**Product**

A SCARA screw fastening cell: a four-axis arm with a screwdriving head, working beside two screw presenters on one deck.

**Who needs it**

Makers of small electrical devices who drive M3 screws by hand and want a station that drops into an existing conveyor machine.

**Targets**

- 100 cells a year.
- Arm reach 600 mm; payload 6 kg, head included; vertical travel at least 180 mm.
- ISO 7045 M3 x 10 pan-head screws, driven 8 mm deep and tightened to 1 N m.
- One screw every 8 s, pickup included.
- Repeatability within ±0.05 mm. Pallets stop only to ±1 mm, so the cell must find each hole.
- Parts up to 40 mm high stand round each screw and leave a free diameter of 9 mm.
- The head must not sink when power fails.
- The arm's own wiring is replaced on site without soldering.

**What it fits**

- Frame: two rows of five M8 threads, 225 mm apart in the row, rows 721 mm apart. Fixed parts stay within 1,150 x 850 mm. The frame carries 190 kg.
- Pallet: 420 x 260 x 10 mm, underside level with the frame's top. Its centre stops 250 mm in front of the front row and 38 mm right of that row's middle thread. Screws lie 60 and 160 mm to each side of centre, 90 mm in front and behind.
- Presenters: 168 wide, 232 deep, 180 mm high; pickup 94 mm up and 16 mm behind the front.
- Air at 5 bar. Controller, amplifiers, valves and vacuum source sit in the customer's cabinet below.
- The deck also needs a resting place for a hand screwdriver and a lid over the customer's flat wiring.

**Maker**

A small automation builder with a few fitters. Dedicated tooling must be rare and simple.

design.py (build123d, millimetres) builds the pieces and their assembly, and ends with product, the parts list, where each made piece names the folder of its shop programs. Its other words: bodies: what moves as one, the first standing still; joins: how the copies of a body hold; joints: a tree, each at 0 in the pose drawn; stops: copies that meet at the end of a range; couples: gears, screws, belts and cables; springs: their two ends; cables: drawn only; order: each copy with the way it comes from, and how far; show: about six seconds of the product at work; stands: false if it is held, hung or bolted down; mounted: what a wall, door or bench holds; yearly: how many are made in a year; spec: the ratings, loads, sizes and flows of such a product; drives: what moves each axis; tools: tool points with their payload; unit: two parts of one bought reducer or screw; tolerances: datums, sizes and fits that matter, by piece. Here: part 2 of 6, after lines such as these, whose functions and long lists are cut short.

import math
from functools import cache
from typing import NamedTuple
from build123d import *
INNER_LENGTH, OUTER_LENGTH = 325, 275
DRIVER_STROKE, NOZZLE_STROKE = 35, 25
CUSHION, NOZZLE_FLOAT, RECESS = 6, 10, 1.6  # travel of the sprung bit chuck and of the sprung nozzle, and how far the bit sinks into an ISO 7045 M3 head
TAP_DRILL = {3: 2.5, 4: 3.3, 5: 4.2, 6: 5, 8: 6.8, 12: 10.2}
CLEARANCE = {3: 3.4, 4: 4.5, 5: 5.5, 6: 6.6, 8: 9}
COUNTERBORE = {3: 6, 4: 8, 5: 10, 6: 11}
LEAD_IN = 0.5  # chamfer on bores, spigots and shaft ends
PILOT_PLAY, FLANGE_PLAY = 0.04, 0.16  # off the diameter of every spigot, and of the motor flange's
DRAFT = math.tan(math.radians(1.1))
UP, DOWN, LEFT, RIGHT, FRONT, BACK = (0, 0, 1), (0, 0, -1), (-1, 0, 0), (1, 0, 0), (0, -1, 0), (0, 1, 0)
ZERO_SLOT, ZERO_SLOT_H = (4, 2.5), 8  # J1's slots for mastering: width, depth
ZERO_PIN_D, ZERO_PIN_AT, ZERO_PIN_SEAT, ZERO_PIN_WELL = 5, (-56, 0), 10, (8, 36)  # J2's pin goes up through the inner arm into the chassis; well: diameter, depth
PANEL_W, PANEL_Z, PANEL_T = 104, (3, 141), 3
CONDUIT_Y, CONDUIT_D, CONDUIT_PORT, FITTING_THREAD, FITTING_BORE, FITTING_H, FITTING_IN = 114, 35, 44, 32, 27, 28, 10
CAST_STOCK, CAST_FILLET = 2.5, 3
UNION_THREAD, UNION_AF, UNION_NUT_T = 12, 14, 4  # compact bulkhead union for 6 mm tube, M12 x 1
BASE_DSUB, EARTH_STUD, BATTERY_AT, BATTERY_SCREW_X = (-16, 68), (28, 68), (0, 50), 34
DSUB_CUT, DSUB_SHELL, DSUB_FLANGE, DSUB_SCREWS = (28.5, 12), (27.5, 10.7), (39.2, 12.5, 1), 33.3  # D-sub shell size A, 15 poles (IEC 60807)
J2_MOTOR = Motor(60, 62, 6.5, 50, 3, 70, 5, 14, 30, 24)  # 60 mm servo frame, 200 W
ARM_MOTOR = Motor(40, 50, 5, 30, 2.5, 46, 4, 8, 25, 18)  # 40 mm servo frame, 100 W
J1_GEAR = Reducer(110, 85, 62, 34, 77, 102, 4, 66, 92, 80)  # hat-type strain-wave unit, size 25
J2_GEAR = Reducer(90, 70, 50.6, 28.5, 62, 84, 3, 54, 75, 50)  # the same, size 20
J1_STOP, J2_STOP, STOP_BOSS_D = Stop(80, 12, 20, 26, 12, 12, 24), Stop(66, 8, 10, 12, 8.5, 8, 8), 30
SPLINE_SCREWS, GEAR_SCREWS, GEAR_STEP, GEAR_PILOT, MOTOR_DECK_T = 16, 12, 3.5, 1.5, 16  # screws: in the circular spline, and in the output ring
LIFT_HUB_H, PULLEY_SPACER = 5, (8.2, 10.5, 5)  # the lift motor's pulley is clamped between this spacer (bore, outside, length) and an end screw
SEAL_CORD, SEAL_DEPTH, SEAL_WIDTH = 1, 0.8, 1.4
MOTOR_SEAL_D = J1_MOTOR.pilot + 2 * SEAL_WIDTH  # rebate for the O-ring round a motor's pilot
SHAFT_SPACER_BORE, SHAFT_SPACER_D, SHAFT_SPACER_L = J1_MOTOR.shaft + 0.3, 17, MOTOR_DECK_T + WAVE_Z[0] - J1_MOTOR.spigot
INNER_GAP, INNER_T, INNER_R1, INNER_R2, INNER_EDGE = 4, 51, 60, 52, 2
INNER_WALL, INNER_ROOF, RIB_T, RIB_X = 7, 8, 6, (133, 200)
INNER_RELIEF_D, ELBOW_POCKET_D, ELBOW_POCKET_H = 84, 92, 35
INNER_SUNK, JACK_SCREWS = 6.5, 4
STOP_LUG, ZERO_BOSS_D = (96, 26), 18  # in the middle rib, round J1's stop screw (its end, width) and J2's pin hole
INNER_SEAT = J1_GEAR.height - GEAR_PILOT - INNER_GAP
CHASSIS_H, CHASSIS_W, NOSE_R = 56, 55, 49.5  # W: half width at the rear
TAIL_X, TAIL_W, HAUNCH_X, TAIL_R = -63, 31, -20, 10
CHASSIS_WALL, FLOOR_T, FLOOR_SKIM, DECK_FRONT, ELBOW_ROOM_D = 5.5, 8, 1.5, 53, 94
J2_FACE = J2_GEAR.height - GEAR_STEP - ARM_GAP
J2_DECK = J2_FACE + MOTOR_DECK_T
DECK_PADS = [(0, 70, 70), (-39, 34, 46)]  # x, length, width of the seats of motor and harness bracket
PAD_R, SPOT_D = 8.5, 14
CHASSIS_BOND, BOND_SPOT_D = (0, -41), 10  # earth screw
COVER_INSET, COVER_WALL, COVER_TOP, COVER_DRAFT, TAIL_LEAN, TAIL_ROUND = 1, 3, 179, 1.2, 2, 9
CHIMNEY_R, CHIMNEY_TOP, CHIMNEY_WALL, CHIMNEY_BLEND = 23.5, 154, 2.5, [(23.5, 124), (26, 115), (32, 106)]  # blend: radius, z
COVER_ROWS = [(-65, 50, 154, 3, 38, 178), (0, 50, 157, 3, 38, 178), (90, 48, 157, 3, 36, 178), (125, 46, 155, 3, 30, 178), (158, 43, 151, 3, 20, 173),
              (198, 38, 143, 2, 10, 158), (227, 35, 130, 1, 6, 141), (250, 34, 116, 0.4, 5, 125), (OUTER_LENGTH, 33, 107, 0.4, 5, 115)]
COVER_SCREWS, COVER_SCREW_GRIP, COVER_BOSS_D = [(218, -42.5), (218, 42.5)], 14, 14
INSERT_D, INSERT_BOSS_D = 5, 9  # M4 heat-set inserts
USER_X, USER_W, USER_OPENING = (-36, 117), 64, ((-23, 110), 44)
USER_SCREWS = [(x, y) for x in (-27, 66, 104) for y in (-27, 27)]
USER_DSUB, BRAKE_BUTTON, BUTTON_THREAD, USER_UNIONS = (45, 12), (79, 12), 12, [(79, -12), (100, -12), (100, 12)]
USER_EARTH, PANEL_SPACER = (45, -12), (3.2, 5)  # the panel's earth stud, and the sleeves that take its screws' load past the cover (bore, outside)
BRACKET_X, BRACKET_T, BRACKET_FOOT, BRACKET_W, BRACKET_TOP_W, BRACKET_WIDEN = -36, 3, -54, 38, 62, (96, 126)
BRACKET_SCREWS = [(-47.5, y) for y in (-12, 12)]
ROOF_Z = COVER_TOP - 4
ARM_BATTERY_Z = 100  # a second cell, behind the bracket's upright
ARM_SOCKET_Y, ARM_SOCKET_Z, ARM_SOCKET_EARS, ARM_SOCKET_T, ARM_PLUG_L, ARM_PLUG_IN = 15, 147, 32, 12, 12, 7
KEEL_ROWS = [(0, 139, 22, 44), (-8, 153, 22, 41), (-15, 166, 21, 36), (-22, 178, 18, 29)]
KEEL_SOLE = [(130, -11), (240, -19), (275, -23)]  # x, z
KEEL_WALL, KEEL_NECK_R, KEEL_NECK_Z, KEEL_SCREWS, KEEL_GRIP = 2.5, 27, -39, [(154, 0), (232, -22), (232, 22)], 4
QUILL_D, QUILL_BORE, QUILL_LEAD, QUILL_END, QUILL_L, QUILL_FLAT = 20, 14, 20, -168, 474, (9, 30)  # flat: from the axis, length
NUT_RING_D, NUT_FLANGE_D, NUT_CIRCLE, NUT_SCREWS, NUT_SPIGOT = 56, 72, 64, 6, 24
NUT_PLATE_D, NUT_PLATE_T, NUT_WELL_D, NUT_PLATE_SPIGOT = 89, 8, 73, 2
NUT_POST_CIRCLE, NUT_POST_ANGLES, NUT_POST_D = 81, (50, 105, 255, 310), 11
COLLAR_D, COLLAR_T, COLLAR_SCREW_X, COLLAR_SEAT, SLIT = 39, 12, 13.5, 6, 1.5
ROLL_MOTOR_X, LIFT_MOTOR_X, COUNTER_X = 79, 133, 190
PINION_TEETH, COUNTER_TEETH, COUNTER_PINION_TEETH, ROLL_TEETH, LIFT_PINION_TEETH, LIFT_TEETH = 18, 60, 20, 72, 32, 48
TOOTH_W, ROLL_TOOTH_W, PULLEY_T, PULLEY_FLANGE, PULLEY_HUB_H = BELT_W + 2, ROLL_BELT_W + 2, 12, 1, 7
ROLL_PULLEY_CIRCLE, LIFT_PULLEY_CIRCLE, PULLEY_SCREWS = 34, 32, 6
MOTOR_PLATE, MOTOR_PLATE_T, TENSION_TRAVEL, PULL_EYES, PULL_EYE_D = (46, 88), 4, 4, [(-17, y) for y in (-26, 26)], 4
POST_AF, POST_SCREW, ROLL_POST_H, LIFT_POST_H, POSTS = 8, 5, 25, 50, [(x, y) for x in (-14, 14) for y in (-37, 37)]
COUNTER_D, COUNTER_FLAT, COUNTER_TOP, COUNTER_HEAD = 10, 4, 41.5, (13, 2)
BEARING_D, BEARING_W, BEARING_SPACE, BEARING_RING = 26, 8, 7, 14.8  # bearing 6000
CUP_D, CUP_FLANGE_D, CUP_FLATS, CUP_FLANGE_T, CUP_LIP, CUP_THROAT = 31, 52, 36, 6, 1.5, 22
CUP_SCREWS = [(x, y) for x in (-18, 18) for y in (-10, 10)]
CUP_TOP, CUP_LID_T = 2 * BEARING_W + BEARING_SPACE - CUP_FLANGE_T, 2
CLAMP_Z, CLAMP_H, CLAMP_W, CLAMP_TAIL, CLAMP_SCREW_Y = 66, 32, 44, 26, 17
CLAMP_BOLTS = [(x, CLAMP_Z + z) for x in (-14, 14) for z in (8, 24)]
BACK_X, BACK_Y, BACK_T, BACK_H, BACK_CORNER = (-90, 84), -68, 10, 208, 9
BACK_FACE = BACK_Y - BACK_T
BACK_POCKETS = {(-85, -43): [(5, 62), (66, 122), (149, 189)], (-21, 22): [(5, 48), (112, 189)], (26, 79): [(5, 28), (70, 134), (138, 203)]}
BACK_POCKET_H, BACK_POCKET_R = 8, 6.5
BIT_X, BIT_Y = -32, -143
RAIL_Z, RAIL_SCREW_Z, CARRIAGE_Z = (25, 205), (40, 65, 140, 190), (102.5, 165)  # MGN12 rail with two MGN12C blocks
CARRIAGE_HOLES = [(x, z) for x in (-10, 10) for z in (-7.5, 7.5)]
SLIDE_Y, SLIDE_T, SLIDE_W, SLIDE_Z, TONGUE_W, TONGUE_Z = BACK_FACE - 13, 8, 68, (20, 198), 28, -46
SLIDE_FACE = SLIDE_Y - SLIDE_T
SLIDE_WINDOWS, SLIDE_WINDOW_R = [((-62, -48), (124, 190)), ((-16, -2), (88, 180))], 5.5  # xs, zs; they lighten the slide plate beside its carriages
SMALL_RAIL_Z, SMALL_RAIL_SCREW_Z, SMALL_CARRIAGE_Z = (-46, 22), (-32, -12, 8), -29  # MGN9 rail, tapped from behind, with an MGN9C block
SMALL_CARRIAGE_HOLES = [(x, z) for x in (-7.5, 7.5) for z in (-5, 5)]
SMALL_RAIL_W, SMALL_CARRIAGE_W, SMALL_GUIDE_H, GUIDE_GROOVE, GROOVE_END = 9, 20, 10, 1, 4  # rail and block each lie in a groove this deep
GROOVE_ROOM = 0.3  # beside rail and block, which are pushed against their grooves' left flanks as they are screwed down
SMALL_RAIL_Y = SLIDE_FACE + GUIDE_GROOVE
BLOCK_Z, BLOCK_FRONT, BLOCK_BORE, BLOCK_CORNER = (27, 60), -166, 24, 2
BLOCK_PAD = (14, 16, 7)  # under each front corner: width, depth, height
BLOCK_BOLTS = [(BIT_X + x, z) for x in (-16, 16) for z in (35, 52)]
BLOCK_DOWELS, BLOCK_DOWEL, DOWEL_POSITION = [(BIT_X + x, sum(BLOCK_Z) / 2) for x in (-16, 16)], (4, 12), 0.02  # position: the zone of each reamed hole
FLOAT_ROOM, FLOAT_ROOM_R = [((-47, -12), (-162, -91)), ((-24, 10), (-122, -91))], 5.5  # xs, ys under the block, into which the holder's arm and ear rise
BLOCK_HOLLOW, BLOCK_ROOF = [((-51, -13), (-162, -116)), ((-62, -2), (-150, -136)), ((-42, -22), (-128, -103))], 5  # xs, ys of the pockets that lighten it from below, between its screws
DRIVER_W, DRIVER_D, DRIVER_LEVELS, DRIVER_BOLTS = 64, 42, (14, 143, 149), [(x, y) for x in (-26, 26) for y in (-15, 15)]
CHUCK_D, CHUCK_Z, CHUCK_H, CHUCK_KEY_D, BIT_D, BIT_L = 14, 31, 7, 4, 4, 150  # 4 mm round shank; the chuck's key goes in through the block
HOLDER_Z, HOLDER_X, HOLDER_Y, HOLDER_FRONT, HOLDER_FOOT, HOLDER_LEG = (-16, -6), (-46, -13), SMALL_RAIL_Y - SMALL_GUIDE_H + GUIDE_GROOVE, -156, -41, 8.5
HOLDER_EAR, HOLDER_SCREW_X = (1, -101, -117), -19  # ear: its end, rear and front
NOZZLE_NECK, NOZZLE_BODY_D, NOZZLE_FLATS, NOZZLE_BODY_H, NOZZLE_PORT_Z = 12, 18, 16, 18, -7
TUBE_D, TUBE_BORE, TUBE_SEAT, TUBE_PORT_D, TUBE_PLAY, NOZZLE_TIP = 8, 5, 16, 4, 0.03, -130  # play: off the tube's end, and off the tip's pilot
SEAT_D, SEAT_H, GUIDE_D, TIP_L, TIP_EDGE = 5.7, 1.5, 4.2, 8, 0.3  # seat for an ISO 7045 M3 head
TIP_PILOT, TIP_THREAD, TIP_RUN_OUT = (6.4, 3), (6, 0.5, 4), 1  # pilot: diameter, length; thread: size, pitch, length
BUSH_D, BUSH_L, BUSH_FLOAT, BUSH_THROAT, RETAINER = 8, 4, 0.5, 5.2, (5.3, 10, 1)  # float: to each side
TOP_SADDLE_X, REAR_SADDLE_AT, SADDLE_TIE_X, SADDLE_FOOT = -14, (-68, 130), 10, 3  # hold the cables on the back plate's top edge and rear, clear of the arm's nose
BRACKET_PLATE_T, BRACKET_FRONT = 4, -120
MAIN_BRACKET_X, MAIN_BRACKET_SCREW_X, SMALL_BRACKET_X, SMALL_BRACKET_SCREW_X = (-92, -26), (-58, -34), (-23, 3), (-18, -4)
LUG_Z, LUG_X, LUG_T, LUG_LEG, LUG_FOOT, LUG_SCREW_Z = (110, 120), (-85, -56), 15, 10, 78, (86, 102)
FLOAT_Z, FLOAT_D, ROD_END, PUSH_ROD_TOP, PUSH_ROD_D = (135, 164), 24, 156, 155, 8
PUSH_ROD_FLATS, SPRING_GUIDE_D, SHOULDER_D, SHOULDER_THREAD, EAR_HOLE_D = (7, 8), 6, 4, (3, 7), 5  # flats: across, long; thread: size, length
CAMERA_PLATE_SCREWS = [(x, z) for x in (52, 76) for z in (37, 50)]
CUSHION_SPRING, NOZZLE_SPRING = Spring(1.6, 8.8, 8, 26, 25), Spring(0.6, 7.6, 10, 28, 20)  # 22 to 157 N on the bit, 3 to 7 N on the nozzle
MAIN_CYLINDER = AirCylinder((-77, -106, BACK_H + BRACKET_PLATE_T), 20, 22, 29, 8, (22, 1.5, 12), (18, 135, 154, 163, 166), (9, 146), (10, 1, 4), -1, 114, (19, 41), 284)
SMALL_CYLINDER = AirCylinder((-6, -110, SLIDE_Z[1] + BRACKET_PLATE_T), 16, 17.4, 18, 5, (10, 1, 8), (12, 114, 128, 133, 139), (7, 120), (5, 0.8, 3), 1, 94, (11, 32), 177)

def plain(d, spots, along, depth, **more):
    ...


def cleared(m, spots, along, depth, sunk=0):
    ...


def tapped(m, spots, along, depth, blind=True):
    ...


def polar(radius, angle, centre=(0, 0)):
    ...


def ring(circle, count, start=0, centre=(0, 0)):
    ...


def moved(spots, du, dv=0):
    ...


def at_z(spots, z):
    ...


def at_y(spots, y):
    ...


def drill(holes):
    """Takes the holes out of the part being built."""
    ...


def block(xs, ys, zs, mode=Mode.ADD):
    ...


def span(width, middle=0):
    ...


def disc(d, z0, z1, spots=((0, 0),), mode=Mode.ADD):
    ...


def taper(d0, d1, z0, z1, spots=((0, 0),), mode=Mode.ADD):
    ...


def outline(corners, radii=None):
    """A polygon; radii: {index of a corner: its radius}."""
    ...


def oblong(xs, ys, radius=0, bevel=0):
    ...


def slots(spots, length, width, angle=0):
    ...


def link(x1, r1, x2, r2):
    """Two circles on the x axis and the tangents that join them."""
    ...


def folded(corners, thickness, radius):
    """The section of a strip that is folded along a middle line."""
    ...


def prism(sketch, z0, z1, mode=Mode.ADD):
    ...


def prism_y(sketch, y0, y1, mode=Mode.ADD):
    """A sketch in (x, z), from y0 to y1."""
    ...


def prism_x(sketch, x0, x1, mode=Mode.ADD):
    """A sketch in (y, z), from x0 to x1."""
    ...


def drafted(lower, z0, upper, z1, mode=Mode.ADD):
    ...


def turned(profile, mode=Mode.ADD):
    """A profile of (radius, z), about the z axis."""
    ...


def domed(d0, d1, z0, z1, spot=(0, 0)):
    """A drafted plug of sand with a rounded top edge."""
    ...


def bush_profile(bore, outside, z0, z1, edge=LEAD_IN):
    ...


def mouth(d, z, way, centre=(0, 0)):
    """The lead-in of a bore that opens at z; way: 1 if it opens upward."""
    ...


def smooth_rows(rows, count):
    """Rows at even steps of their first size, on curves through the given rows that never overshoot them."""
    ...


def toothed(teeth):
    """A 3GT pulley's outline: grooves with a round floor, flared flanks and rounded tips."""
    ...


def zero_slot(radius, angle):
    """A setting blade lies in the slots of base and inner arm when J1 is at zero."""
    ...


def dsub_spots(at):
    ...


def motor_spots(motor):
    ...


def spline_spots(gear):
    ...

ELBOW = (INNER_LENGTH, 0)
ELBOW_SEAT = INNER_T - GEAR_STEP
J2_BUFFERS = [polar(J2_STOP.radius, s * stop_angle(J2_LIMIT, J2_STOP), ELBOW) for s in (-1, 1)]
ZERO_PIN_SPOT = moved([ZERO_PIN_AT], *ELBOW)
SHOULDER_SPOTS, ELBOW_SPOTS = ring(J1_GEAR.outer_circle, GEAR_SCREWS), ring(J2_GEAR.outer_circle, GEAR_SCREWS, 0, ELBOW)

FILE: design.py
INNER_ARM_HOLES = [
    *cleared(J1_GEAR.screw, at_z(SHOULDER_SPOTS, INNER_T), DOWN, INNER_T - INNER_SEAT, INNER_SUNK),
    # four threads for screws that jack the arm off the reducer
    *plain(TAP_DRILL[5], at_z(ring(J1_GEAR.outer_circle, JACK_SCREWS, 45), INNER_T), DOWN, INNER_T - INNER_SEAT, thread=5, head=COUNTERBORE[4], sunk=INNER_SUNK),
    *tapped(J2_STOP.stud, at_z(J2_BUFFERS, INNER_T), DOWN, INNER_ROOF, blind=False),
    *plain(ZERO_PIN_D, at_z(ZERO_PIN_SPOT, INNER_T), DOWN, INNER_T - ZERO_PIN_WELL[1], reamed=True), *plain(ZERO_PIN_WELL[0], at_z(ZERO_PIN_SPOT, 0), UP, ZERO_PIN_WELL[1]),
    *cleared(J2_GEAR.screw, at_z(ELBOW_SPOTS, ELBOW_SEAT), DOWN, ELBOW_SEAT - ELBOW_POCKET_H),
    *tapped(J1_STOP.screw, [(J1_STOP.radius, 0, 0)], UP, J1_STOP.screw_length + 3)]


def inner_outline(inset):
    return link(0, INNER_R1 - inset, INNER_LENGTH, INNER_R2 - inset)


def inner_pockets(inset):
    """The six pockets between the ribs."""
    with BuildSketch() as sketch:
        add(inner_outline(INNER_WALL + inset))
        Circle(INNER_R1 + 2 + inset, mode=Mode.SUBTRACT)
        with Locations(ELBOW):
            Circle(INNER_R2 + inset, mode=Mode.SUBTRACT)
        Rectangle(2 * INNER_LENGTH, RIB_T + 2 * inset, mode=Mode.SUBTRACT)
        Rectangle(2 * (STOP_LUG[0] + inset), STOP_LUG[1] + 2 * inset, mode=Mode.SUBTRACT)
        with Locations(*ZERO_PIN_SPOT):
            Circle(ZERO_BOSS_D / 2 + inset, mode=Mode.SUBTRACT)
        with Locations(*[(x, 0) for x in RIB_X]):
            Rectangle(RIB_T + 2 * inset, 2 * INNER_R1, mode=Mode.SUBTRACT)
        fillet(sketch.vertices(), 4)
    return sorted(sketch.faces(), key=lambda f: (round(f.center().X / 30), f.center().Y))


@cache
def inner_arm_outside():
    low = -CAST_STOCK
    with BuildPart() as arm:
        drafted(inner_outline(low * DRAFT), low, inner_outline(INNER_T * DRAFT), INNER_T)
        fillet(arm.edges().group_by(Axis.Z)[-1], INNER_EDGE)
    return arm.part


@cache
def inner_arm_room():
    """The sand between the ribs and in the two hubs"""
    low, roof = -CAST_STOCK, INNER_T - INNER_ROOF
    with BuildPart() as room:
        for wide, narrow in zip(inner_pockets(0), inner_pockets(1.2)):
            drafted(wide, low, narrow, roof)
        domed(J1_GEAR.outside - 4, J1_GEAR.outside - 6, low, INNER_SEAT - CAST_STOCK)
        taper(INNER_RELIEF_D + 1, INNER_RELIEF_D, INNER_SEAT - CAST_STOCK, roof)
        domed(ELBOW_POCKET_D - 4, ELBOW_POCKET_D - 6, low, ELBOW_POCKET_H - CAST_STOCK, ELBOW)
        fillet(room.edges().group_by(Axis.Z)[-1], CAST_FILLET)
    return room.part


@cache
def make_inner_arm():
    with BuildPart() as arm:
        add(inner_arm_outside())
        add(inner_arm_room(), mode=Mode.SUBTRACT)
        split(bisect_by=Plane.XY)
        disc(J1_GEAR.outside, 0, INNER_SEAT, mode=Mode.SUBTRACT)
        mouth(J1_GEAR.outside, 0, -1)
        disc(ELBOW_POCKET_D, 0, ELBOW_POCKET_H, [ELBOW], Mode.SUBTRACT)
        disc(J2_GEAR.outside, ELBOW_SEAT, INNER_T, [ELBOW], Mode.SUBTRACT)
        mouth(J2_GEAR.outside, INNER_T, 1, ELBOW)
        prism(zero_slot(INNER_R1, 180), 0, ZERO_SLOT_H, Mode.SUBTRACT)
        drill(INNER_ARM_HOLES)
    return arm.part


# ================================================================ outer arm
QUILL = (OUTER_LENGTH, 0)
ROLL_POSTS, LIFT_POSTS = moved(POSTS, ROLL_MOTOR_X), moved(POSTS, LIFT_MOTOR_X)
NUT_POSTS = [polar(NUT_POST_CIRCLE / 2, a) for a in NUT_POST_ANGLES]
NUT_SPOTS = ring(NUT_CIRCLE, NUT_SCREWS, 30)
CHASSIS_TOP_HOLES = [
    *cleared(J2_GEAR.screw, at_z(spline_spots(J2_GEAR), J2_DECK), DOWN, MOTOR_DECK_T, 4),
    *tapped(J2_MOTOR.screw, at_z(motor_spots(J2_MOTOR), J2_DECK), DOWN, 9),
    *tapped(4, at_z([*BRACKET_SCREWS, CHASSIS_BOND], J2_DECK), DOWN, 9),
    *tapped(4, at_z(moved(NUT_POSTS, *QUILL), CHASSIS_H), DOWN, 10)]
CHASSIS_FLOOR_HOLES = [
    *tapped(POST_SCREW, at_z(ROLL_POSTS + LIFT_POSTS, 0), UP, FLOOR_T + FLOOR_SKIM, blind=False),
    *tapped(4, at_z(moved(NUT_SPOTS, *QUILL), 0), UP, FLOOR_T + FLOOR_SKIM, blind=False),
    *plain(ZERO_PIN_D, at_z([ZERO_PIN_AT], 0), UP, ZERO_PIN_SEAT, blind=True, reamed=True),
    *tapped(4, at_z(moved(CUP_SCREWS, COUNTER_X), 0), UP, FLOOR_T + FLOOR_SKIM, blind=False),
    *tapped(3, at_z(KEEL_SCREWS, 0), UP, FLOOR_T + FLOOR_SKIM, blind=False),
    *tapped(J2_STOP.screw, [(J2_STOP.radius, 0, 0)], UP, FLOOR_T + FLOOR_SKIM, blind=False)]
CHASSIS_COVER_HOLES = [*plain(COUNTERBORE[4], at_z(COVER_SCREWS, 0), UP, CHASSIS_H - COVER_SCREW_GRIP),
                       *cleared(4, at_z(COVER_SCREWS, CHASSIS_H), DOWN, COVER_SCREW_GRIP)]
FLANK_SLOPE = (CHASSIS_W - NOSE_R) / (OUTER_LENGTH - HAUNCH_X)


def outer_outline(inset):
    """The plan of the outer arm: a round nose, tapering flanks and a bevelled tail."""
    side = 90 - math.degrees(math.atan(FLANK_SLOPE))
    nose, bevel = polar(NOSE_R - inset, side, QUILL), math.atan2(CHASSIS_W - TAIL_W, HAUNCH_X - TAIL_X)
    haunch = (HAUNCH_X + inset * math.tan(bevel / 2), CHASSIS_W - inset)
    tail = (TAIL_X + inset, TAIL_W - inset * math.tan(math.pi / 4 - bevel / 2))
    with BuildSketch() as sketch:
        with BuildLine():
            Polyline(nose, haunch, tail, *[(x, -y) for x, y in (tail, haunch, nose)])
            ThreePointArc((nose[0], -nose[1]), (OUTER_LENGTH + NOSE_R - inset, 0), nose)
        make_face()
        fillet(sketch.vertices().filter_by(lambda v: v.X < 0), TAIL_R - inset)
    return sketch.sketch


def counter_slot():
    return slots([(COUNTER_X, 0)], CUP_D + 0.3 + TENSION_TRAVEL / 2, CUP_D + 0.3)


def deck_pads():
    return [oblong(span(length, x), span(width), PAD_R) for x, length, width in DECK_PADS]


@cache
def chassis_room():
    """The sand that stands in the chassis: the trough less the motor deck and the bosses."""
    floor, top, deck = FLOOR_T + FLOOR_SKIM, CHASSIS_H + CAST_STOCK, J2_DECK + 2
    lean = (top - floor) * DRAFT
    with BuildPart() as room:
        drafted(outer_outline(CHASSIS_WALL + lean), floor, outer_outline(CHASSIS_WALL), top)
        fillet(room.edges().group_by(Axis.Z)[0], CAST_FILLET)
        prism_y(outline([(TAIL_X, 0), (DECK_FRONT + 1, 0), (DECK_FRONT, deck), (TAIL_X, deck)], {2: 3}), -CHASSIS_W, CHASSIS_W, Mode.SUBTRACT)
        for (x, y), d, angle in [*((polar(NUT_POST_CIRCLE / 2 + 10, a, QUILL), NUT_POST_D, a) for a in NUT_POST_ANGLES), *(((x, y + math.copysign(10, y)), COVER_BOSS_D, 90) for x, y in COVER_SCREWS)]:
            drafted(slots([(x, y)], 20 + d + 2 * lean, d + 2 * lean, angle), floor, slots([(x, y)], 20 + d, d, angle), top, Mode.SUBTRACT)
    return room.part


@cache
def chassis_outside():
    low, top = -CAST_STOCK, CHASSIS_H + CAST_STOCK
    with BuildPart() as chassis:
        drafted(outer_outline((CHASSIS_H - low) * DRAFT), low, outer_outline(-CAST_STOCK * DRAFT), top)
        taper(ELBOW_ROOM_D - 4, ELBOW_ROOM_D - 5, low, J2_FACE - GEAR_PILOT - 2, mode=Mode.SUBTRACT)
        taper(NUT_RING_D - 4, NUT_RING_D - 5, low, FLOOR_T + FLOOR_SKIM, [QUILL], Mode.SUBTRACT)
    return chassis.part


@cache
def make_chassis():
    """The body of the outer arm."""
    with BuildPart() as chassis:
        add(chassis_outside())
        add(chassis_room(), mode=Mode.SUBTRACT)
        block((-100, 400), (-100, 100), (0, CHASSIS_H), Mode.INTERSECT)
        disc(ELBOW_ROOM_D, 0, J2_FACE - GEAR_PILOT, mode=Mode.SUBTRACT)
        disc(J2_GEAR.spline, 0, J2_FACE, mode=Mode.SUBTRACT)
        mouth(J2_GEAR.spline, J2_FACE - GEAR_PILOT, -1)
        disc(J2_MOTOR.pilot, 0, CHASSIS_H, mode=Mode.SUBTRACT)
        for pad in deck_pads():
            prism(pad, J2_DECK, CHASSIS_H, Mode.SUBTRACT)
        disc(BOND_SPOT_D, J2_DECK, CHASSIS_H, [CHASSIS_BOND], Mode.SUBTRACT)
        disc(MOTOR_SEAL_D, J2_DECK - SEAL_DEPTH, J2_DECK, mode=Mode.SUBTRACT)
        disc(NUT_RING_D, 0, CHASSIS_H, [QUILL], Mode.SUBTRACT)
        disc(NUT_WELL_D, FLOOR_T, CHASSIS_H, [QUILL], Mode.SUBTRACT)
        disc(SPOT_D, FLOOR_T, CHASSIS_H, ROLL_POSTS + LIFT_POSTS, Mode.SUBTRACT)
        prism(counter_slot(), 0, CHASSIS_H, Mode.SUBTRACT)
        drill(CHASSIS_TOP_HOLES + CHASSIS_FLOOR_HOLES + CHASSIS_COVER_HOLES)
    return chassis.part


def cover_half(row, wall):
    """Half a section of the cover, from the seam to the ridge: flank, ledge and crown."""
    x, crease_y, crease_z, step, crown_y, crown_z = row
    half, foot = NOSE_R - COVER_INSET + (OUTER_LENGTH - x) * FLANK_SLOPE - wall, CHASSIS_H - bool(wall)
    crease_y, crease_z, crown_z = crease_y - wall * 0.8, crease_z - wall, crown_z - wall * (1.2 if x > USER_X[1] + 20 else 1)
    ledge_y, ledge_z, tuck = crease_y - step, crease_z + step * 0.7, half - crease_y
    round_off, lean = min(max((crown_y - 5) / 30, 0), 1), 0.65 * (crease_z - foot) * math.tan(math.radians(COVER_DRAFT))
    point = lambda y, z: Vector(x, y, z)
    return [[point(half, foot), point(half - lean, foot + 0.65 * (crease_z - foot)), point(half - lean - 0.2 * tuck - 1, crease_z - 0.6 * tuck - 6 * round_off), point(crease_y, crease_z)],
            [point(crease_y, crease_z), point(ledge_y, ledge_z)],
            [point(ledge_y, ledge_z), point(ledge_y - (ledge_y - crown_y) * (0.3 - 0.2 * round_off), ledge_z + (crown_z - ledge_z) * (0.7 + 0.2 * round_off)),
             point(crown_y + (ledge_y - crown_y) * (0.4 + 0.3 * round_off), crown_z), point(crown_y, crown_z)]]


def cover_tail(wall):
    """Bevels the cover's rear as the chassis is bevelled, leans it in and rounds it over."""
    inset, bevel, foot = COVER_INSET + wall, math.atan2(CHASSIS_W - TAIL_W, HAUNCH_X - TAIL_X), CHASSIS_H - 2
    corner = (TAIL_X + inset, TAIL_W - inset * math.tan(math.pi / 4 - bevel / 2))
    edge = [corner, polar(110, math.degrees(bevel), corner), (2 * OUTER_LENGTH, 2 * CHASSIS_W)]
    corner_r = TAIL_R + 6 - wall
    with BuildPart() as tail:
        extrude(Pos(0, 0, foot) * outline([(x, -y) for x, y in edge] + edge[::-1], {0: corner_r, 5: corner_r}), COVER_TOP - wall - foot, dir=UP, taper=TAIL_LEAN)
        fillet([e for e in tail.edges().group_by(Axis.Z)[-1] if e.center().X < 0], TAIL_ROUND - wall)
    return tail.part


def cover_body(wall):
    """The cover's outside, or with a wall the room in it."""
    sections, flip = [], lambda p: Vector(p.X, -p.Y, p.Z)
    for row in smooth_rows(COVER_ROWS, 18):
        near = cover_half(row, wall)
        far = [[flip(p) for p in curve[::-1]] for curve in near[::-1]]
        sections.append(Wire([Edge.make_bezier(*curve) for curve in (*near, [near[-1][-1], far[0][0]], *far, [far[-1][-1], near[0][0]])]))
    top, foot = near[-1][-1], near[0][0]
    axis = [Vector(OUTER_LENGTH, 0, top.Z), Vector(OUTER_LENGTH, 0, foot.Z)]
    nose = Face(Wire([*(Edge.make_bezier(*curve) for curve in near), Edge.make_line(top, axis[0]), Edge.make_line(*axis), Edge.make_line(axis[1], foot)]))
    with BuildPart() as body:
        add(Solid.make_loft(sections))
        revolve(nose, Axis((OUTER_LENGTH, 0, 0), DOWN), 180)
        add(cover_tail(wall), mode=Mode.INTERSECT)
    return body.part


def user_opening(inset=0):
    return oblong((USER_OPENING[0][0] + inset, USER_OPENING[0][1] - inset), span(USER_OPENING[1] - 2 * inset), 4)

def chimney_blend():
    top, _, foot = CHIMNEY_BLEND
    with BuildPart() as blend:
        with BuildSketch(Plane.XZ) as section:
            with BuildLine():
                ThreePointArc(*CHIMNEY_BLEND)
                Polyline(foot, (0, foot[1]), (0, top[1]), top)
            make_face()
        revolve(section.sketch, Axis.Z)
    return Pos(*QUILL) * blend.part


@cache
def cover_outside():
    with BuildPart() as skin:
        add(cover_body(0))
        taper(2 * CHIMNEY_R + 1.6, 2 * CHIMNEY_R, 100, CHIMNEY_TOP, [QUILL])
        add(chimney_blend())
        pad = [oblong((USER_X[0] - rim, USER_X[1] + rim), span(USER_W + 2 * rim), 5) for rim in (1.2, 1)]
        drafted(pad[0], ROOF_Z - 2, pad[1], COVER_TOP)
    return skin.part


@cache
def cover_room():
    """The inside with its two bosses, the bore of the chimney and the openings under the user panel"""
    foot, bore = CHASSIS_H - 2, 2 * (CHIMNEY_R - CHIMNEY_WALL)
    with BuildPart() as room:
        add(cover_body(COVER_WALL))
        with BuildPart(mode=Mode.SUBTRACT):
            for x, y in COVER_SCREWS:
                boss = [slots([(x, y + math.copysign(10, y))], 20 + d, d, 90) for d in (INSERT_BOSS_D, INSERT_BOSS_D + 1.8)]
                drafted(boss[0], foot, boss[1], foot + 80)
            disc(INSERT_D, foot, CHASSIS_H + 6.5, COVER_SCREWS, Mode.SUBTRACT)
            taper(INSERT_D, INSERT_D - 1.5, CHASSIS_H + 6.5, foot + 80, COVER_SCREWS, Mode.SUBTRACT)
        taper(bore + 1.6, bore, 100, CHIMNEY_TOP, [QUILL])
        drafted(user_opening(), ROOF_Z - 3, user_opening(0.15), COVER_TOP)
        disc(PANEL_SPACER[1], ROOF_Z - 3, COVER_TOP, USER_SCREWS)
        seat = [oblong((BRACKET_X - rim, USER_X[1] + rim), span(BRACKET_TOP_W + rim)) for rim in (0.8, 0.5)]
        drafted(seat[0], ROOF_Z - 5, seat[1], ROOF_Z)
    return room.part


@cache
def make_cover():
    with BuildPart() as cover:
        add(cover_outside())
        add(cover_room(), mode=Mode.SUBTRACT)
    return cover.part


def keel_body(wall):
    with BuildPart() as body:
        loft([Pos(0, 0, z + (wall if z == KEEL_ROWS[-1][0] else 0)) * link(tip + r + 1.2 * wall - wall, r - wall, OUTER_LENGTH, nose - 1.2 * wall).face() for z, tip, r, nose in KEEL_ROWS])
        prism_y(outline([*moved(KEEL_SOLE, 0, wall), (KEEL_SOLE[-1][0], KEEL_NECK_Z), (KEEL_SOLE[0][0], KEEL_NECK_Z)]), -60, 60, Mode.SUBTRACT)
    return body.part


@cache
def make_keel_cover():
    """Covers the spline nut and the countershaft's bearings from below."""
    depth = KEEL_ROWS[-1][0]
    with BuildPart() as keel:
        add(keel_body(0))
        disc(2 * KEEL_NECK_R, KEEL_NECK_Z, depth + 4, [QUILL])
        with BuildPart(mode=Mode.SUBTRACT):
            add(keel_body(KEEL_WALL))
            disc(12, depth, 0, KEEL_SCREWS, Mode.SUBTRACT)
        disc(2 * (KEEL_NECK_R - KEEL_WALL), KEEL_NECK_Z, 0, [QUILL], Mode.SUBTRACT)
        disc(CLEARANCE[3] + 0.2, depth, 0, KEEL_SCREWS, Mode.SUBTRACT)
        disc(7, depth - 1, -KEEL_GRIP, KEEL_SCREWS, Mode.SUBTRACT)
    return keel.part


USER_PANEL_HOLES = [*tapped(3, at_z(dsub_spots(USER_DSUB), PANEL_T), DOWN, PANEL_T, blind=False), *tapped(4, at_z([USER_EARTH], PANEL_T), DOWN, PANEL_T, blind=False)]


@cache
def make_user_panel():
    with BuildPart() as panel:
        prism(oblong(USER_X, span(USER_W), 4), 0, PANEL_T)
        disc(FITTING_THREAD + 0.4, 0, PANEL_T, mode=Mode.SUBTRACT)
        disc(CLEARANCE[3], 0, PANEL_T, USER_SCREWS, Mode.SUBTRACT)
        disc(UNION_THREAD + 0.4, 0, PANEL_T, USER_UNIONS, Mode.SUBTRACT)
        disc(BUTTON_THREAD + 0.4, 0, PANEL_T, [BRAKE_BUTTON], Mode.SUBTRACT)
        prism(oblong(span(DSUB_CUT[0], USER_DSUB[0]), span(DSUB_CUT[1], USER_DSUB[1]), 2), 0, PANEL_T, Mode.SUBTRACT)
        drill(USER_PANEL_HOLES)
    return panel.part


BRACKET_FACE = BRACKET_X + BRACKET_T / 2
ARM_SOCKET_SPOTS = [(y, ARM_SOCKET_Z + z) for y in span(2 * ARM_SOCKET_Y) for z in span(ARM_SOCKET_EARS)]
ARM_BATTERY_SPOTS = [(0, ARM_BATTERY_Z + z) for z in span(2 * BATTERY_SCREW_X)]
HARNESS_BRACKET_HOLES = [*tapped(3, at_z(USER_SCREWS, ROOF_Z), DOWN, BRACKET_T, blind=False), *cleared(4, at_z(BRACKET_SCREWS, J2_DECK), UP, BRACKET_T),
                         *tapped(3, [(BRACKET_FACE, *spot) for spot in ARM_SOCKET_SPOTS + ARM_BATTERY_SPOTS], LEFT, BRACKET_T, blind=False)]


@cache
def make_harness_bracket():
    """Carries the user panel and the conduit's pull down to the chassis"""
    half, narrow, wide = BRACKET_T / 2, BRACKET_W / 2, BRACKET_TOP_W / 2
    edge = [(narrow, 0), (narrow, BRACKET_WIDEN[0]), (wide, BRACKET_WIDEN[1]), (wide, COVER_TOP)]
    with BuildPart() as bracket:
        prism_y(folded([(BRACKET_FOOT, J2_DECK + half), (BRACKET_X, J2_DECK + half), (BRACKET_X, ROOF_Z - half), (USER_X[1], ROOF_Z - half)], BRACKET_T, BRACKET_T), -wide, wide)
        prism_x(outline(edge + [(-y, z) for y, z in edge[::-1]]), BRACKET_FOOT, USER_X[1], Mode.INTERSECT)
        prism(user_opening(), ROOF_Z - BRACKET_T, ROOF_Z, Mode.SUBTRACT)
        drill(HARNESS_BRACKET_HOLES)
    return bracket.part


NUT_PLATE_HOLES = [*cleared(4, at_z(NUT_POSTS, NUT_PLATE_T), DOWN, NUT_PLATE_T + NUT_PLATE_SPIGOT),
                   *tapped(4, at_z(NUT_SPOTS, NUT_PLATE_T), DOWN, NUT_PLATE_T + NUT_PLATE_SPIGOT, blind=False)]
NUT_PLATE_PROFILE = [(NUT_RING_D / 2, -NUT_PLATE_SPIGOT), ((NUT_WELL_D - PILOT_PLAY) / 2 - LEAD_IN, -NUT_PLATE_SPIGOT), ((NUT_WELL_D - PILOT_PLAY) / 2, LEAD_IN - NUT_PLATE_SPIGOT),
                     ((NUT_WELL_D - PILOT_PLAY) / 2, 0), (NUT_PLATE_D / 2, 0), (NUT_PLATE_D / 2, NUT_PLATE_T), (NUT_RING_D / 2 + LEAD_IN, NUT_PLATE_T), (NUT_RING_D / 2, NUT_PLATE_T - LEAD_IN)]


@cache
def make_nut_plate():
    """Holds the ball screw nut in line with the spline nut"""
    with BuildPart() as plate:
        turned(NUT_PLATE_PROFILE)
        drill(NUT_PLATE_HOLES)
    return plate.part


ROLL_PULLEY_HOLES = cleared(4, at_z(ring(ROLL_PULLEY_CIRCLE, PULLEY_SCREWS), ROLL_TOOTH_W), DOWN, ROLL_TOOTH_W, 9.5)
LIFT_PULLEY_HOLES = cleared(3, at_z(ring(LIFT_PULLEY_CIRCLE, PULLEY_SCREWS), PULLEY_T), DOWN, PULLEY_T, 3.5)


def nut_pulley(teeth, width, holes):
    with BuildPart() as pulley:
        prism(toothed(teeth), 0, width)
        disc(NUT_SPIGOT, 0, width, mode=Mode.SUBTRACT)
        mouth(NUT_SPIGOT, 0, -1)
        drill(holes)
    return pulley.part


@cache
def make_roll_pulley():
    return nut_pulley(ROLL_TEETH, ROLL_TOOTH_W, ROLL_PULLEY_HOLES)


@cache
def make_lift_pulley():
    return nut_pulley(LIFT_TEETH, PULLEY_T, LIFT_PULLEY_HOLES)


MOTOR_PLATE_HOLES = tapped(ARM_MOTOR.screw, at_z(motor_spots(ARM_MOTOR), MOTOR_PLATE_T), DOWN, MOTOR_PLATE_T, blind=False)


@cache
def make_motor_plate():
    """It slides in its slots on the fixed posts while a spring balance, hooked in the two eyes, tensions the belt"""
    with BuildPart() as plate:
        prism(oblong(span(MOTOR_PLATE[0]), span(MOTOR_PLATE[1]), 4), 0, MOTOR_PLATE_T)
        disc(ARM_MOTOR.pilot + 0.3, 0, MOTOR_PLATE_T, mode=Mode.SUBTRACT)
        prism(slots(POSTS, CLEARANCE[POST_SCREW] + TENSION_TRAVEL, CLEARANCE[POST_SCREW]), 0, MOTOR_PLATE_T, Mode.SUBTRACT)
        disc(PULL_EYE_D, 0, MOTOR_PLATE_T, PULL_EYES, Mode.SUBTRACT)
        drill(MOTOR_PLATE_HOLES)
    return plate.part


def sleeve(bore, outside, length):
    with BuildPart() as part:
        disc(outside, 0, length)
        disc(bore, 0, length, mode=Mode.SUBTRACT)
    return part.part


SPACER_BORE, SPACER_D, OUTER_SPACER_BORE, OUTER_SPACER_D = 10.2, 13, 22, 25


@cache
def make_bearing_spacer():
    return sleeve(SPACER_BORE, SPACER_D, BEARING_SPACE)


@cache
def make_outer_spacer():
    return sleeve(OUTER_SPACER_BORE, OUTER_SPACER_D, BEARING_SPACE)


@cache
def make_shaft_spacer():
    """Sets a wave generator's depth in its flexspline"""
    return sleeve(SHAFT_SPACER_BORE, SHAFT_SPACER_D, SHAFT_SPACER_L)


@cache
def make_pulley_spacer():
    """Stands on the lift motor's shoulder, and sets its pulley level with the belt"""
    return sleeve(*PULLEY_SPACER)


COUNTER_FLAT_FROM = CUP_TOP + 0.5
COUNTER_HOLES = tapped(4, [(0, 0, COUNTER_TOP)], DOWN, 10)
COUNTER_PROFILE = [(0, -CUP_FLANGE_T - COUNTER_HEAD[1]), (COUNTER_HEAD[0] / 2, -CUP_FLANGE_T - COUNTER_HEAD[1]), (COUNTER_HEAD[0] / 2, -CUP_FLANGE_T), (COUNTER_D / 2, -CUP_FLANGE_T),
                   (COUNTER_D / 2, COUNTER_TOP - LEAD_IN), (COUNTER_D / 2 - LEAD_IN, COUNTER_TOP), (0, COUNTER_TOP)]


@cache
def make_countershaft():
    """Joins the two belt stages of J4; its flat drives both pulleys"""
    with BuildPart() as shaft:
        turned(COUNTER_PROFILE)
        block((COUNTER_FLAT, COUNTER_D), span(COUNTER_D), (COUNTER_FLAT_FROM, COUNTER_TOP), Mode.SUBTRACT)
        drill(COUNTER_HOLES)
    return shaft.part


CUP_SLOT = (CLEARANCE[4] + TENSION_TRAVEL / 2, CLEARANCE[4])
CUP_PROFILE = [(BEARING_D / 2 + LEAD_IN, -CUP_FLANGE_T), (BEARING_D / 2, LEAD_IN - CUP_FLANGE_T), (BEARING_D / 2, CUP_TOP), (CUP_THROAT / 2, CUP_TOP), (CUP_THROAT / 2, CUP_TOP + CUP_LIP),
               (CUP_D / 2 - LEAD_IN, CUP_TOP + CUP_LIP), (CUP_D / 2, CUP_TOP + CUP_LIP - LEAD_IN), (CUP_D / 2, 0), (CUP_FLANGE_D / 2, 0), (CUP_FLANGE_D / 2, -CUP_FLANGE_T)]


@cache
def make_bearing_cup():
    """Stands up through a slot in the chassis floor into the counter wheel, and slides to tension the second belt before the first is set"""
    with BuildPart() as cup:
        turned(CUP_PROFILE)
        block(span(2 * CUP_FLANGE_D), span(CUP_FLATS), span(2 * CUP_FLANGE_D), Mode.INTERSECT)
        prism(slots(CUP_SCREWS, *CUP_SLOT), -CUP_FLANGE_T, 0, Mode.SUBTRACT)
    return cup.part


@cache
def make_bearing_lid():
    """Shuts the two bearings in their cup"""
    with BuildPart() as lid:
        add(sleeve(CUP_THROAT, CUP_FLANGE_D, CUP_LID_T))
        block(span(2 * CUP_FLANGE_D), span(CUP_FLATS), (0, CUP_LID_T), Mode.INTERSECT)
        prism(slots(CUP_SCREWS, *CUP_SLOT), 0, CUP_LID_T, Mode.SUBTRACT)
    return lid.part


COLLAR_MOUTH = (COLLAR_SCREW_X, -COLLAR_D / 2, COLLAR_T / 2)
COLLAR_HOLES = [*cleared(4, [COLLAR_MOUTH], BACK, COLLAR_D / 2, COLLAR_D / 2 - COLLAR_SEAT), *tapped(4, [(COLLAR_SCREW_X, 0, COLLAR_T / 2)], BACK, 15, blind=False)]


@cache
def make_stop_collar():
    with BuildPart() as collar:
        turned(bush_profile(QUILL_D, COLLAR_D, 0, COLLAR_T))
        block((0, COLLAR_D), span(SLIT), (0, COLLAR_T), Mode.SUBTRACT)
        drill(COLLAR_HOLES)
    return collar.part


# ================================================================ screwdriving head
CLAMP_LEVELS = sorted({z for _, z in CLAMP_BOLTS})
CLAMP_SET_Z = CLAMP_Z + CLAMP_H / 2
CLAMP_HOLES = [*cleared(5, [(CLAMP_W / 2, CLAMP_SCREW_Y, z) for z in CLAMP_LEVELS], LEFT, CLAMP_W / 2, 10),
               *tapped(5, [(0, CLAMP_SCREW_Y, z) for z in CLAMP_LEVELS], LEFT, 15),
               *tapped(5, [(CLAMP_W / 2, 0, CLAMP_SET_Z)], LEFT, CLAMP_W / 2 - QUILL_D / 2 + 1, blind=False),
               *tapped(5, at_y(CLAMP_BOLTS, BACK_Y), BACK, 14)]


def clamp_outline():
    return oblong(span(CLAMP_W), (BACK_Y, CLAMP_TAIL), bevel=2)


@cache
def make_quill_clamp():
    """A slit block on the quill's end, clocked by a set screw on the flat"""
    with BuildPart() as clamp:
        prism(clamp_outline(), CLAMP_Z, CLAMP_Z + CLAMP_H)
        disc(QUILL_D, CLAMP_Z, CLAMP_Z + CLAMP_H, mode=Mode.SUBTRACT)
        mouth(QUILL_D, CLAMP_Z + CLAMP_H, 1)
        block(span(SLIT), (0, CLAMP_TAIL), (CLAMP_Z, CLAMP_Z + CLAMP_H), Mode.SUBTRACT)
        drill(CLAMP_HOLES)
    return clamp.part


MAIN_BRACKET_SPOTS = [(x, BACK_Y - BACK_T / 2) for x in MAIN_BRACKET_SCREW_X]
RAIL_SPOTS = [(BIT_X, z) for z in RAIL_SCREW_Z]
TOP_SADDLE_AT = (TOP_SADDLE_X, BACK_Y - BACK_T / 2)
BACK_PLATE_HOLES = [*cleared(5, at_y(CLAMP_BOLTS, BACK_FACE), BACK, BACK_T, 5.5),
                    *tapped(3, at_y(RAIL_SPOTS, BACK_FACE), BACK, BACK_T, blind=False),
                    *tapped(4, at_y(CAMERA_PLATE_SCREWS, BACK_FACE), BACK, BACK_T, blind=False),
                    *tapped(5, at_z(MAIN_BRACKET_SPOTS, BACK_H), DOWN, 12),
                    *tapped(3, at_z([TOP_SADDLE_AT], BACK_H), DOWN, 7), *tapped(3, at_y([REAR_SADDLE_AT], BACK_Y), FRONT, 6)]


def back_outline():
    return oblong(BACK_X, (0, BACK_H), bevel=BACK_CORNER)


def back_pockets():
    return [oblong(xs, zs, BACK_POCKET_R) for xs, column in BACK_POCKETS.items() for zs in column]


@cache
def make_back_plate():
    with BuildPart() as plate:
        prism_y(back_outline(), BACK_FACE, BACK_Y)
        for pocket in back_pockets():
            prism_y(pocket, BACK_Y - BACK_POCKET_H, BACK_Y, Mode.SUBTRACT)
        drill(BACK_PLATE_HOLES)
    return plate.part


def cylinder_bracket(xs, rear, cylinder, spots, screw):
    with BuildPart() as bracket:
        prism(oblong(xs, (BRACKET_FRONT - (cylinder is MAIN_CYLINDER), rear), 4), 0, BRACKET_PLATE_T)
        disc(cylinder.nose[0] + 0.3, 0, BRACKET_PLATE_T, [cylinder.at[:2]], Mode.SUBTRACT)
        disc(CLEARANCE[screw], 0, BRACKET_PLATE_T, spots, Mode.SUBTRACT)
    return bracket.part


SMALL_BRACKET_SPOTS = [(x, SLIDE_Y - SLIDE_T / 2) for x in SMALL_BRACKET_SCREW_X]


@cache
def make_main_bracket():
    return cylinder_bracket(MAIN_BRACKET_X, BACK_Y + 3, MAIN_CYLINDER, MAIN_BRACKET_SPOTS, 5)


@cache
def make_small_bracket():
    return cylinder_bracket(SMALL_BRACKET_X, SLIDE_Y + 2, SMALL_CYLINDER, SMALL_BRACKET_SPOTS, 4)


CARRIAGE_SPOTS = [p for z in CARRIAGE_Z for p in moved(CARRIAGE_HOLES, BIT_X, z)]
SMALL_RAIL_SPOTS, SMALL_RAIL_SUNK = [(BIT_X, z) for z in SMALL_RAIL_SCREW_Z], 3
LUG_SPOTS = [(LUG_X[1] - LUG_LEG / 2, z) for z in LUG_SCREW_Z]
SLIDE_PLATE_HOLES = [*cleared(3, at_y(CARRIAGE_SPOTS, SLIDE_FACE), BACK, SLIDE_T, 3.2),
                     *tapped(4, at_y(LUG_SPOTS, SLIDE_FACE), BACK, SLIDE_T, blind=False),
                     *cleared(4, at_y(BLOCK_BOLTS, SLIDE_Y), FRONT, SLIDE_T, 4.5),
                     *cleared(3, at_y(SMALL_RAIL_SPOTS, SLIDE_Y), FRONT, SLIDE_T, SMALL_RAIL_SUNK),
                     *plain(BLOCK_DOWEL[0], at_y(BLOCK_DOWELS, SLIDE_FACE), BACK, SLIDE_T, reamed=True),
                     *tapped(4, at_z(SMALL_BRACKET_SPOTS, SLIDE_Z[1]), DOWN, 10)]


def slide_outline(top):
    edge = [(TONGUE_W / 2, TONGUE_Z), (TONGUE_W / 2, SLIDE_Z[0]), (SLIDE_W / 2, SLIDE_Z[0]), (SLIDE_W / 2, top)]
    return outline(moved(edge + [(-x, z) for x, z in edge[::-1]], BIT_X), {1: 8, 6: 8})


def slide_windows():
    return [oblong(xs, zs, SLIDE_WINDOW_R) for xs, zs in SLIDE_WINDOWS]


def groove_flanks(width):
    return (BIT_X - width / 2, BIT_X + width / 2 + GROOVE_ROOM)


def rail_groove():
    return oblong(groove_flanks(SMALL_RAIL_W), (TONGUE_Z - 2 * GROOVE_END, SMALL_RAIL_Z[1] + GROOVE_END), GROOVE_END - 0.5)


@cache
def make_slide_plate():
    """Rides on the rail behind the driver; its tongue carries the nozzle's rail, in a groove that is cut in line with the block's dowels"""
    with BuildPart() as plate:
        prism_y(slide_outline(SLIDE_Z[1]), SLIDE_FACE, SLIDE_Y)
        for window in slide_windows():
            prism_y(window, SLIDE_FACE, SLIDE_Y, Mode.SUBTRACT)
        prism_y(rail_groove(), SLIDE_FACE, SMALL_RAIL_Y, Mode.SUBTRACT)
        drill(SLIDE_PLATE_HOLES)
    return plate.part


LUG_HOLES = [*cleared(4, at_y(LUG_SPOTS, SLIDE_FACE - LUG_T), BACK, LUG_T), *tapped(8, [(*MAIN_CYLINDER.at[:2], LUG_Z[1])], DOWN, LUG_Z[1] - LUG_Z[0], blind=False)]


@cache
def make_lug():
    """Joins the floating joint to the slide plate."""
    knee = LUG_X[1] - LUG_LEG
    with BuildPart() as lug:
        prism_y(outline([(LUG_X[0], LUG_Z[0]), (knee, LUG_Z[0]), (knee, LUG_FOOT), (LUG_X[1], LUG_FOOT), (LUG_X[1], LUG_Z[1]), (LUG_X[0], LUG_Z[1])], {1: 3.5}), SLIDE_FACE - LUG_T, SLIDE_FACE)
        drill(LUG_HOLES)
    return lug.part


BIT = (BIT_X, BIT_Y)
BLOCK_H, BLOCK_FOOT = BLOCK_Z[1] - BLOCK_Z[0], BLOCK_Z[0] - BLOCK_PAD[2]
FLOAT_ROOM_TOP, CHUCK_SCREW_Z = HOLDER_Z[1] + NOZZLE_STROKE + NOZZLE_FLOAT + 2, CHUCK_Z + CHUCK_H / 2
BLOCK_HOLES = [*cleared(4, at_z(moved(DRIVER_BOLTS[::2], *BIT), BLOCK_FOOT), UP, BLOCK_H + BLOCK_PAD[2], 10 + BLOCK_PAD[2]),
               *cleared(4, at_z(moved(DRIVER_BOLTS[1::2], *BIT), BLOCK_Z[0]), UP, BLOCK_H, 10),
               *plain(PUSH_ROD_D + 2, [(*SMALL_CYLINDER.at[:2], BLOCK_Z[1])], DOWN, BLOCK_H),
               *tapped(4, at_y(BLOCK_BOLTS, SLIDE_FACE), FRONT, 10),
               *plain(BLOCK_DOWEL[0], at_y(BLOCK_DOWELS, SLIDE_FACE), FRONT, BLOCK_DOWEL[1] / 2 + 2, blind=True, reamed=True),
               *plain(CHUCK_KEY_D, [(BIT_X + SLIDE_W / 2, BIT_Y, CHUCK_SCREW_Z)], LEFT, BIT_X + SLIDE_W / 2 - BLOCK_HOLLOW[1][0][1] + 1)]


def block_outline():
    return oblong(span(SLIDE_W, BIT_X), (BLOCK_FRONT, SLIDE_FACE), bevel=BLOCK_CORNER)


@cache
def make_driver_block():
    with BuildPart() as part:
        prism(block_outline(), BLOCK_FOOT, BLOCK_Z[1])
        block(span(SLIDE_W, BIT_X), (BLOCK_FRONT + BLOCK_PAD[1], SLIDE_FACE), (BLOCK_FOOT, BLOCK_Z[0]), Mode.SUBTRACT)
        block(span(SLIDE_W - 2 * BLOCK_PAD[0], BIT_X), (BLOCK_FRONT, SLIDE_FACE), (BLOCK_FOOT, BLOCK_Z[0]), Mode.SUBTRACT)
        for xs, ys in FLOAT_ROOM:
            prism(oblong(xs, ys, FLOAT_ROOM_R), BLOCK_Z[0], FLOAT_ROOM_TOP, Mode.SUBTRACT)
        for xs, ys in BLOCK_HOLLOW:
            prism(oblong(xs, ys, FLOAT_ROOM_R), BLOCK_Z[0], BLOCK_Z[1] - BLOCK_ROOF, Mode.SUBTRACT)
        disc(BLOCK_BORE, *BLOCK_Z, [BIT], Mode.SUBTRACT)
        mouth(BLOCK_BORE, BLOCK_Z[1], 1, BIT)
        drill(BLOCK_HOLES)
    return part.part


PUSH_ROD_FOOT, SPRING_GUIDE_L = HOLDER_Z[1] + NOZZLE_FLOAT, NOZZLE_SPRING.fitted - NOZZLE_FLOAT
PUSH_ROD_L, SHOULDER_L = PUSH_ROD_TOP - PUSH_ROD_FOOT, PUSH_ROD_FOOT - HOLDER_Z[0]
PUSH_ROD_HOLES = [*tapped(5, [(0, 0, PUSH_ROD_L)], DOWN, 12), *tapped(SHOULDER_THREAD[0], [(0, 0, 0)], UP, SHOULDER_THREAD[1] + 2)]


@cache
def make_push_rod():
    """From the slim cylinder down into the nozzle's spring. The holder hangs on a shoulder screw in its end, free to rise to that end and to stand a little aside"""
    across, length = PUSH_ROD_FLATS
    with BuildPart() as rod:
        disc(PUSH_ROD_D, SPRING_GUIDE_L, PUSH_ROD_L)
        disc(SPRING_GUIDE_D, 0, SPRING_GUIDE_L)
        for side in (-1, 1):
            block((side * across / 2, side * PUSH_ROD_D), span(PUSH_ROD_D), (PUSH_ROD_L - length, PUSH_ROD_L), Mode.SUBTRACT)
        drill(PUSH_ROD_HOLES)
    return rod.part


HOLDER_MIDDLE = sum(HOLDER_Z) / 2
HOLDER_SPOTS = moved(SMALL_CARRIAGE_HOLES, BIT_X, SMALL_CARRIAGE_Z)
HOLDER_HOLES = [*plain(EAR_HOLE_D, [(*SMALL_CYLINDER.at[:2], HOLDER_Z[0])], UP, HOLDER_Z[1] - HOLDER_Z[0]),
                *cleared(4, [(HOLDER_SCREW_X, HOLDER_FRONT, HOLDER_MIDDLE)], BACK, BIT_Y - HOLDER_FRONT),
                *tapped(4, [(HOLDER_SCREW_X, BIT_Y, HOLDER_MIDDLE)], BACK, 10),
                *cleared(3, at_y(HOLDER_SPOTS, HOLDER_Y), FRONT, HOLDER_LEG)]


def holder_outline():
    (left, right), (end, rear, front), notch = HOLDER_X, HOLDER_EAR, HOLDER_X[1] - 4
    return outline([(left, HOLDER_FRONT), (right, HOLDER_FRONT), (right, front), (end, front), (end, rear), (notch + 3.5, rear), (notch + 3.5, HOLDER_Y), (left, HOLDER_Y)], {2: 5.5, 6: 5.5})


@cache
def make_nozzle_holder():
    """An L that a groove locates on the small carriage; its slit arm grips the vacuum body."""
    with BuildPart() as holder:
        prism(holder_outline(), HOLDER_FOOT, HOLDER_Z[1])
        block((HOLDER_X[0], HOLDER_EAR[0]), (HOLDER_FRONT, HOLDER_Y - HOLDER_LEG), (HOLDER_FOOT, HOLDER_Z[0]), Mode.SUBTRACT)
        block((HOLDER_SCREW_X, HOLDER_EAR[0]), (HOLDER_FRONT, HOLDER_EAR[1]), (HOLDER_FOOT, HOLDER_Z[0]), Mode.SUBTRACT)
        block(groove_flanks(SMALL_CARRIAGE_W), (HOLDER_Y - GUIDE_GROOVE, HOLDER_Y), (HOLDER_FOOT, HOLDER_Z[1]), Mode.SUBTRACT)
        disc(NOZZLE_NECK, *HOLDER_Z, [BIT], Mode.SUBTRACT)
        mouth(NOZZLE_NECK, HOLDER_Z[0], -1, BIT)
        block((BIT_X, HOLDER_X[1]), span(SLIT, BIT_Y), HOLDER_Z, Mode.SUBTRACT)
        drill(HOLDER_HOLES)
    return holder.part


NECK_H = HOLDER_Z[1] - HOLDER_Z[0]

BUSH_FLOOR, TUBE_END = NECK_H - RETAINER[2] - BUSH_L - 0.2, TUBE_SEAT - NOZZLE_BODY_H
BUSH_POCKET = [(RETAINER[1] / 2 + 0.05, NECK_H), (RETAINER[1] / 2 + 0.05, NECK_H - RETAINER[2]), (BUSH_D / 2 + BUSH_FLOAT, NECK_H - RETAINER[2]), (BUSH_D / 2 + BUSH_FLOAT, BUSH_FLOOR), (BUSH_THROAT / 2, BUSH_FLOOR)]
TUBE_SOCKET = [(TUBE_D / 2 + LEAD_IN, -NOZZLE_BODY_H), (TUBE_D / 2, LEAD_IN - NOZZLE_BODY_H), (TUBE_D / 2, TUBE_END), (BUSH_THROAT / 2, TUBE_END)]
VACUUM_PORTS = [h for s in (-1, 1) for h in tapped(5, [(s * NOZZLE_FLATS / 2, 0, NOZZLE_PORT_Z)], (-s, 0, 0), NOZZLE_FLATS / 2 - 1, blind=False)]


@cache
def make_vacuum_body():
    """z = 0 is the shoulder under its neck. The bush in the neck only seals, and floats with the bit. The two ports open on flats for their gaskets."""
    with BuildPart() as body:
        disc(NOZZLE_BODY_D, -NOZZLE_BODY_H, 0)
        disc(NOZZLE_NECK - PILOT_PLAY, 0, NECK_H)
        chamfer([body.edges().sort_by(Axis.Z)[k] for k in (0, -1)], LEAD_IN)
        block(span(NOZZLE_FLATS), span(NOZZLE_BODY_D + 2), (-NOZZLE_BODY_H, NECK_H), Mode.INTERSECT)
        turned([(0, NECK_H), *BUSH_POCKET, *TUBE_SOCKET[::-1], (0, -NOZZLE_BODY_H)], Mode.SUBTRACT)
        drill(VACUUM_PORTS)
    return body.part


TUBE_FOOT = NOZZLE_TIP + TIP_L
TUBE_L = HOLDER_Z[0] + TUBE_END - TUBE_FOOT
TUBE_PORT = plain(TUBE_PORT_D, [(TUBE_D / 2, 0, HOLDER_Z[0] + NOZZLE_PORT_Z - TUBE_FOOT)], LEFT, TUBE_D)
TIP_NECK, TIP_TAP_DRILL = TIP_PILOT[1] + TIP_RUN_OUT, TIP_THREAD[0] - TIP_THREAD[1]  # neck: from the tip's shoulder to its thread
TIP_TAPPED = TIP_NECK + TIP_THREAD[2] + 1
TIP_DRILLED = TIP_TAPPED + 3 * TIP_THREAD[1]
TUBE_SPIGOT = [(TUBE_D / 2 - LEAD_IN, TUBE_L), ((TUBE_D - TUBE_PLAY) / 2, TUBE_L - LEAD_IN), ((TUBE_D - TUBE_PLAY) / 2, TUBE_L - TUBE_SEAT - 1), (TUBE_D / 2, TUBE_L - TUBE_SEAT - 1)]
TIP_SOCKET = [(TIP_PILOT[0] / 2 + TIP_EDGE, 0), (TIP_PILOT[0] / 2, TIP_EDGE), (TIP_PILOT[0] / 2, TIP_NECK)]


@cache
def make_suction_tube():
    """Its upper end is turned to the vacuum body's seat, where its cross hole lines up with the ports. The lower end takes the tip's pilot and thread."""
    thread = [(TIP_THREAD[0] / 2, TIP_NECK), (TIP_THREAD[0] / 2, TIP_TAPPED), (TIP_TAP_DRILL / 2, TIP_TAPPED), (TIP_TAP_DRILL / 2, TIP_DRILLED)]
    with BuildPart() as tube:
        turned([*TIP_SOCKET, *thread, (TUBE_BORE / 2, TIP_DRILLED + 0.15), (TUBE_BORE / 2, TUBE_L), *TUBE_SPIGOT, (TUBE_D / 2, 0)])
        drill(TUBE_PORT)
    return tube.part


TIP_TOP, TIP_PILOT_R = TIP_L + TIP_NECK + TIP_THREAD[2], (TIP_PILOT[0] - TUBE_PLAY) / 2
TIP_BORE = [(SEAT_D / 2 + LEAD_IN, 0), (SEAT_D / 2, LEAD_IN), (SEAT_D / 2, SEAT_H), (GUIDE_D / 2, SEAT_H), (GUIDE_D / 2, TIP_TOP - TIP_EDGE), (GUIDE_D / 2 + TIP_EDGE, TIP_TOP)]
TIP_OUTSIDE = [(TIP_THREAD[0] / 2 - TIP_EDGE, TIP_TOP), (TIP_THREAD[0] / 2, TIP_TOP - TIP_EDGE), (TIP_THREAD[0] / 2, TIP_L + TIP_PILOT[1]), (TIP_PILOT_R, TIP_L + TIP_PILOT[1] - TIP_EDGE),
               (TIP_PILOT_R, TIP_L), (TUBE_D / 2, TIP_L), (TUBE_D / 2, 0)]


@cache
def make_nozzle_tip():
    """The hardened mouthpiece: it seats a screw's head square, and guides the bit just behind it. A collet screws it in and out of the tube, where its pilot centres it"""
    with BuildPart() as tip:
        turned(TIP_BORE + TIP_OUTSIDE)
    return tip.part


def coil(spring):
    return sleeve(spring.outside - 2 * spring.wire, spring.outside, spring.fitted)


@cache
def make_nozzle_spring():
    return coil(NOZZLE_SPRING)
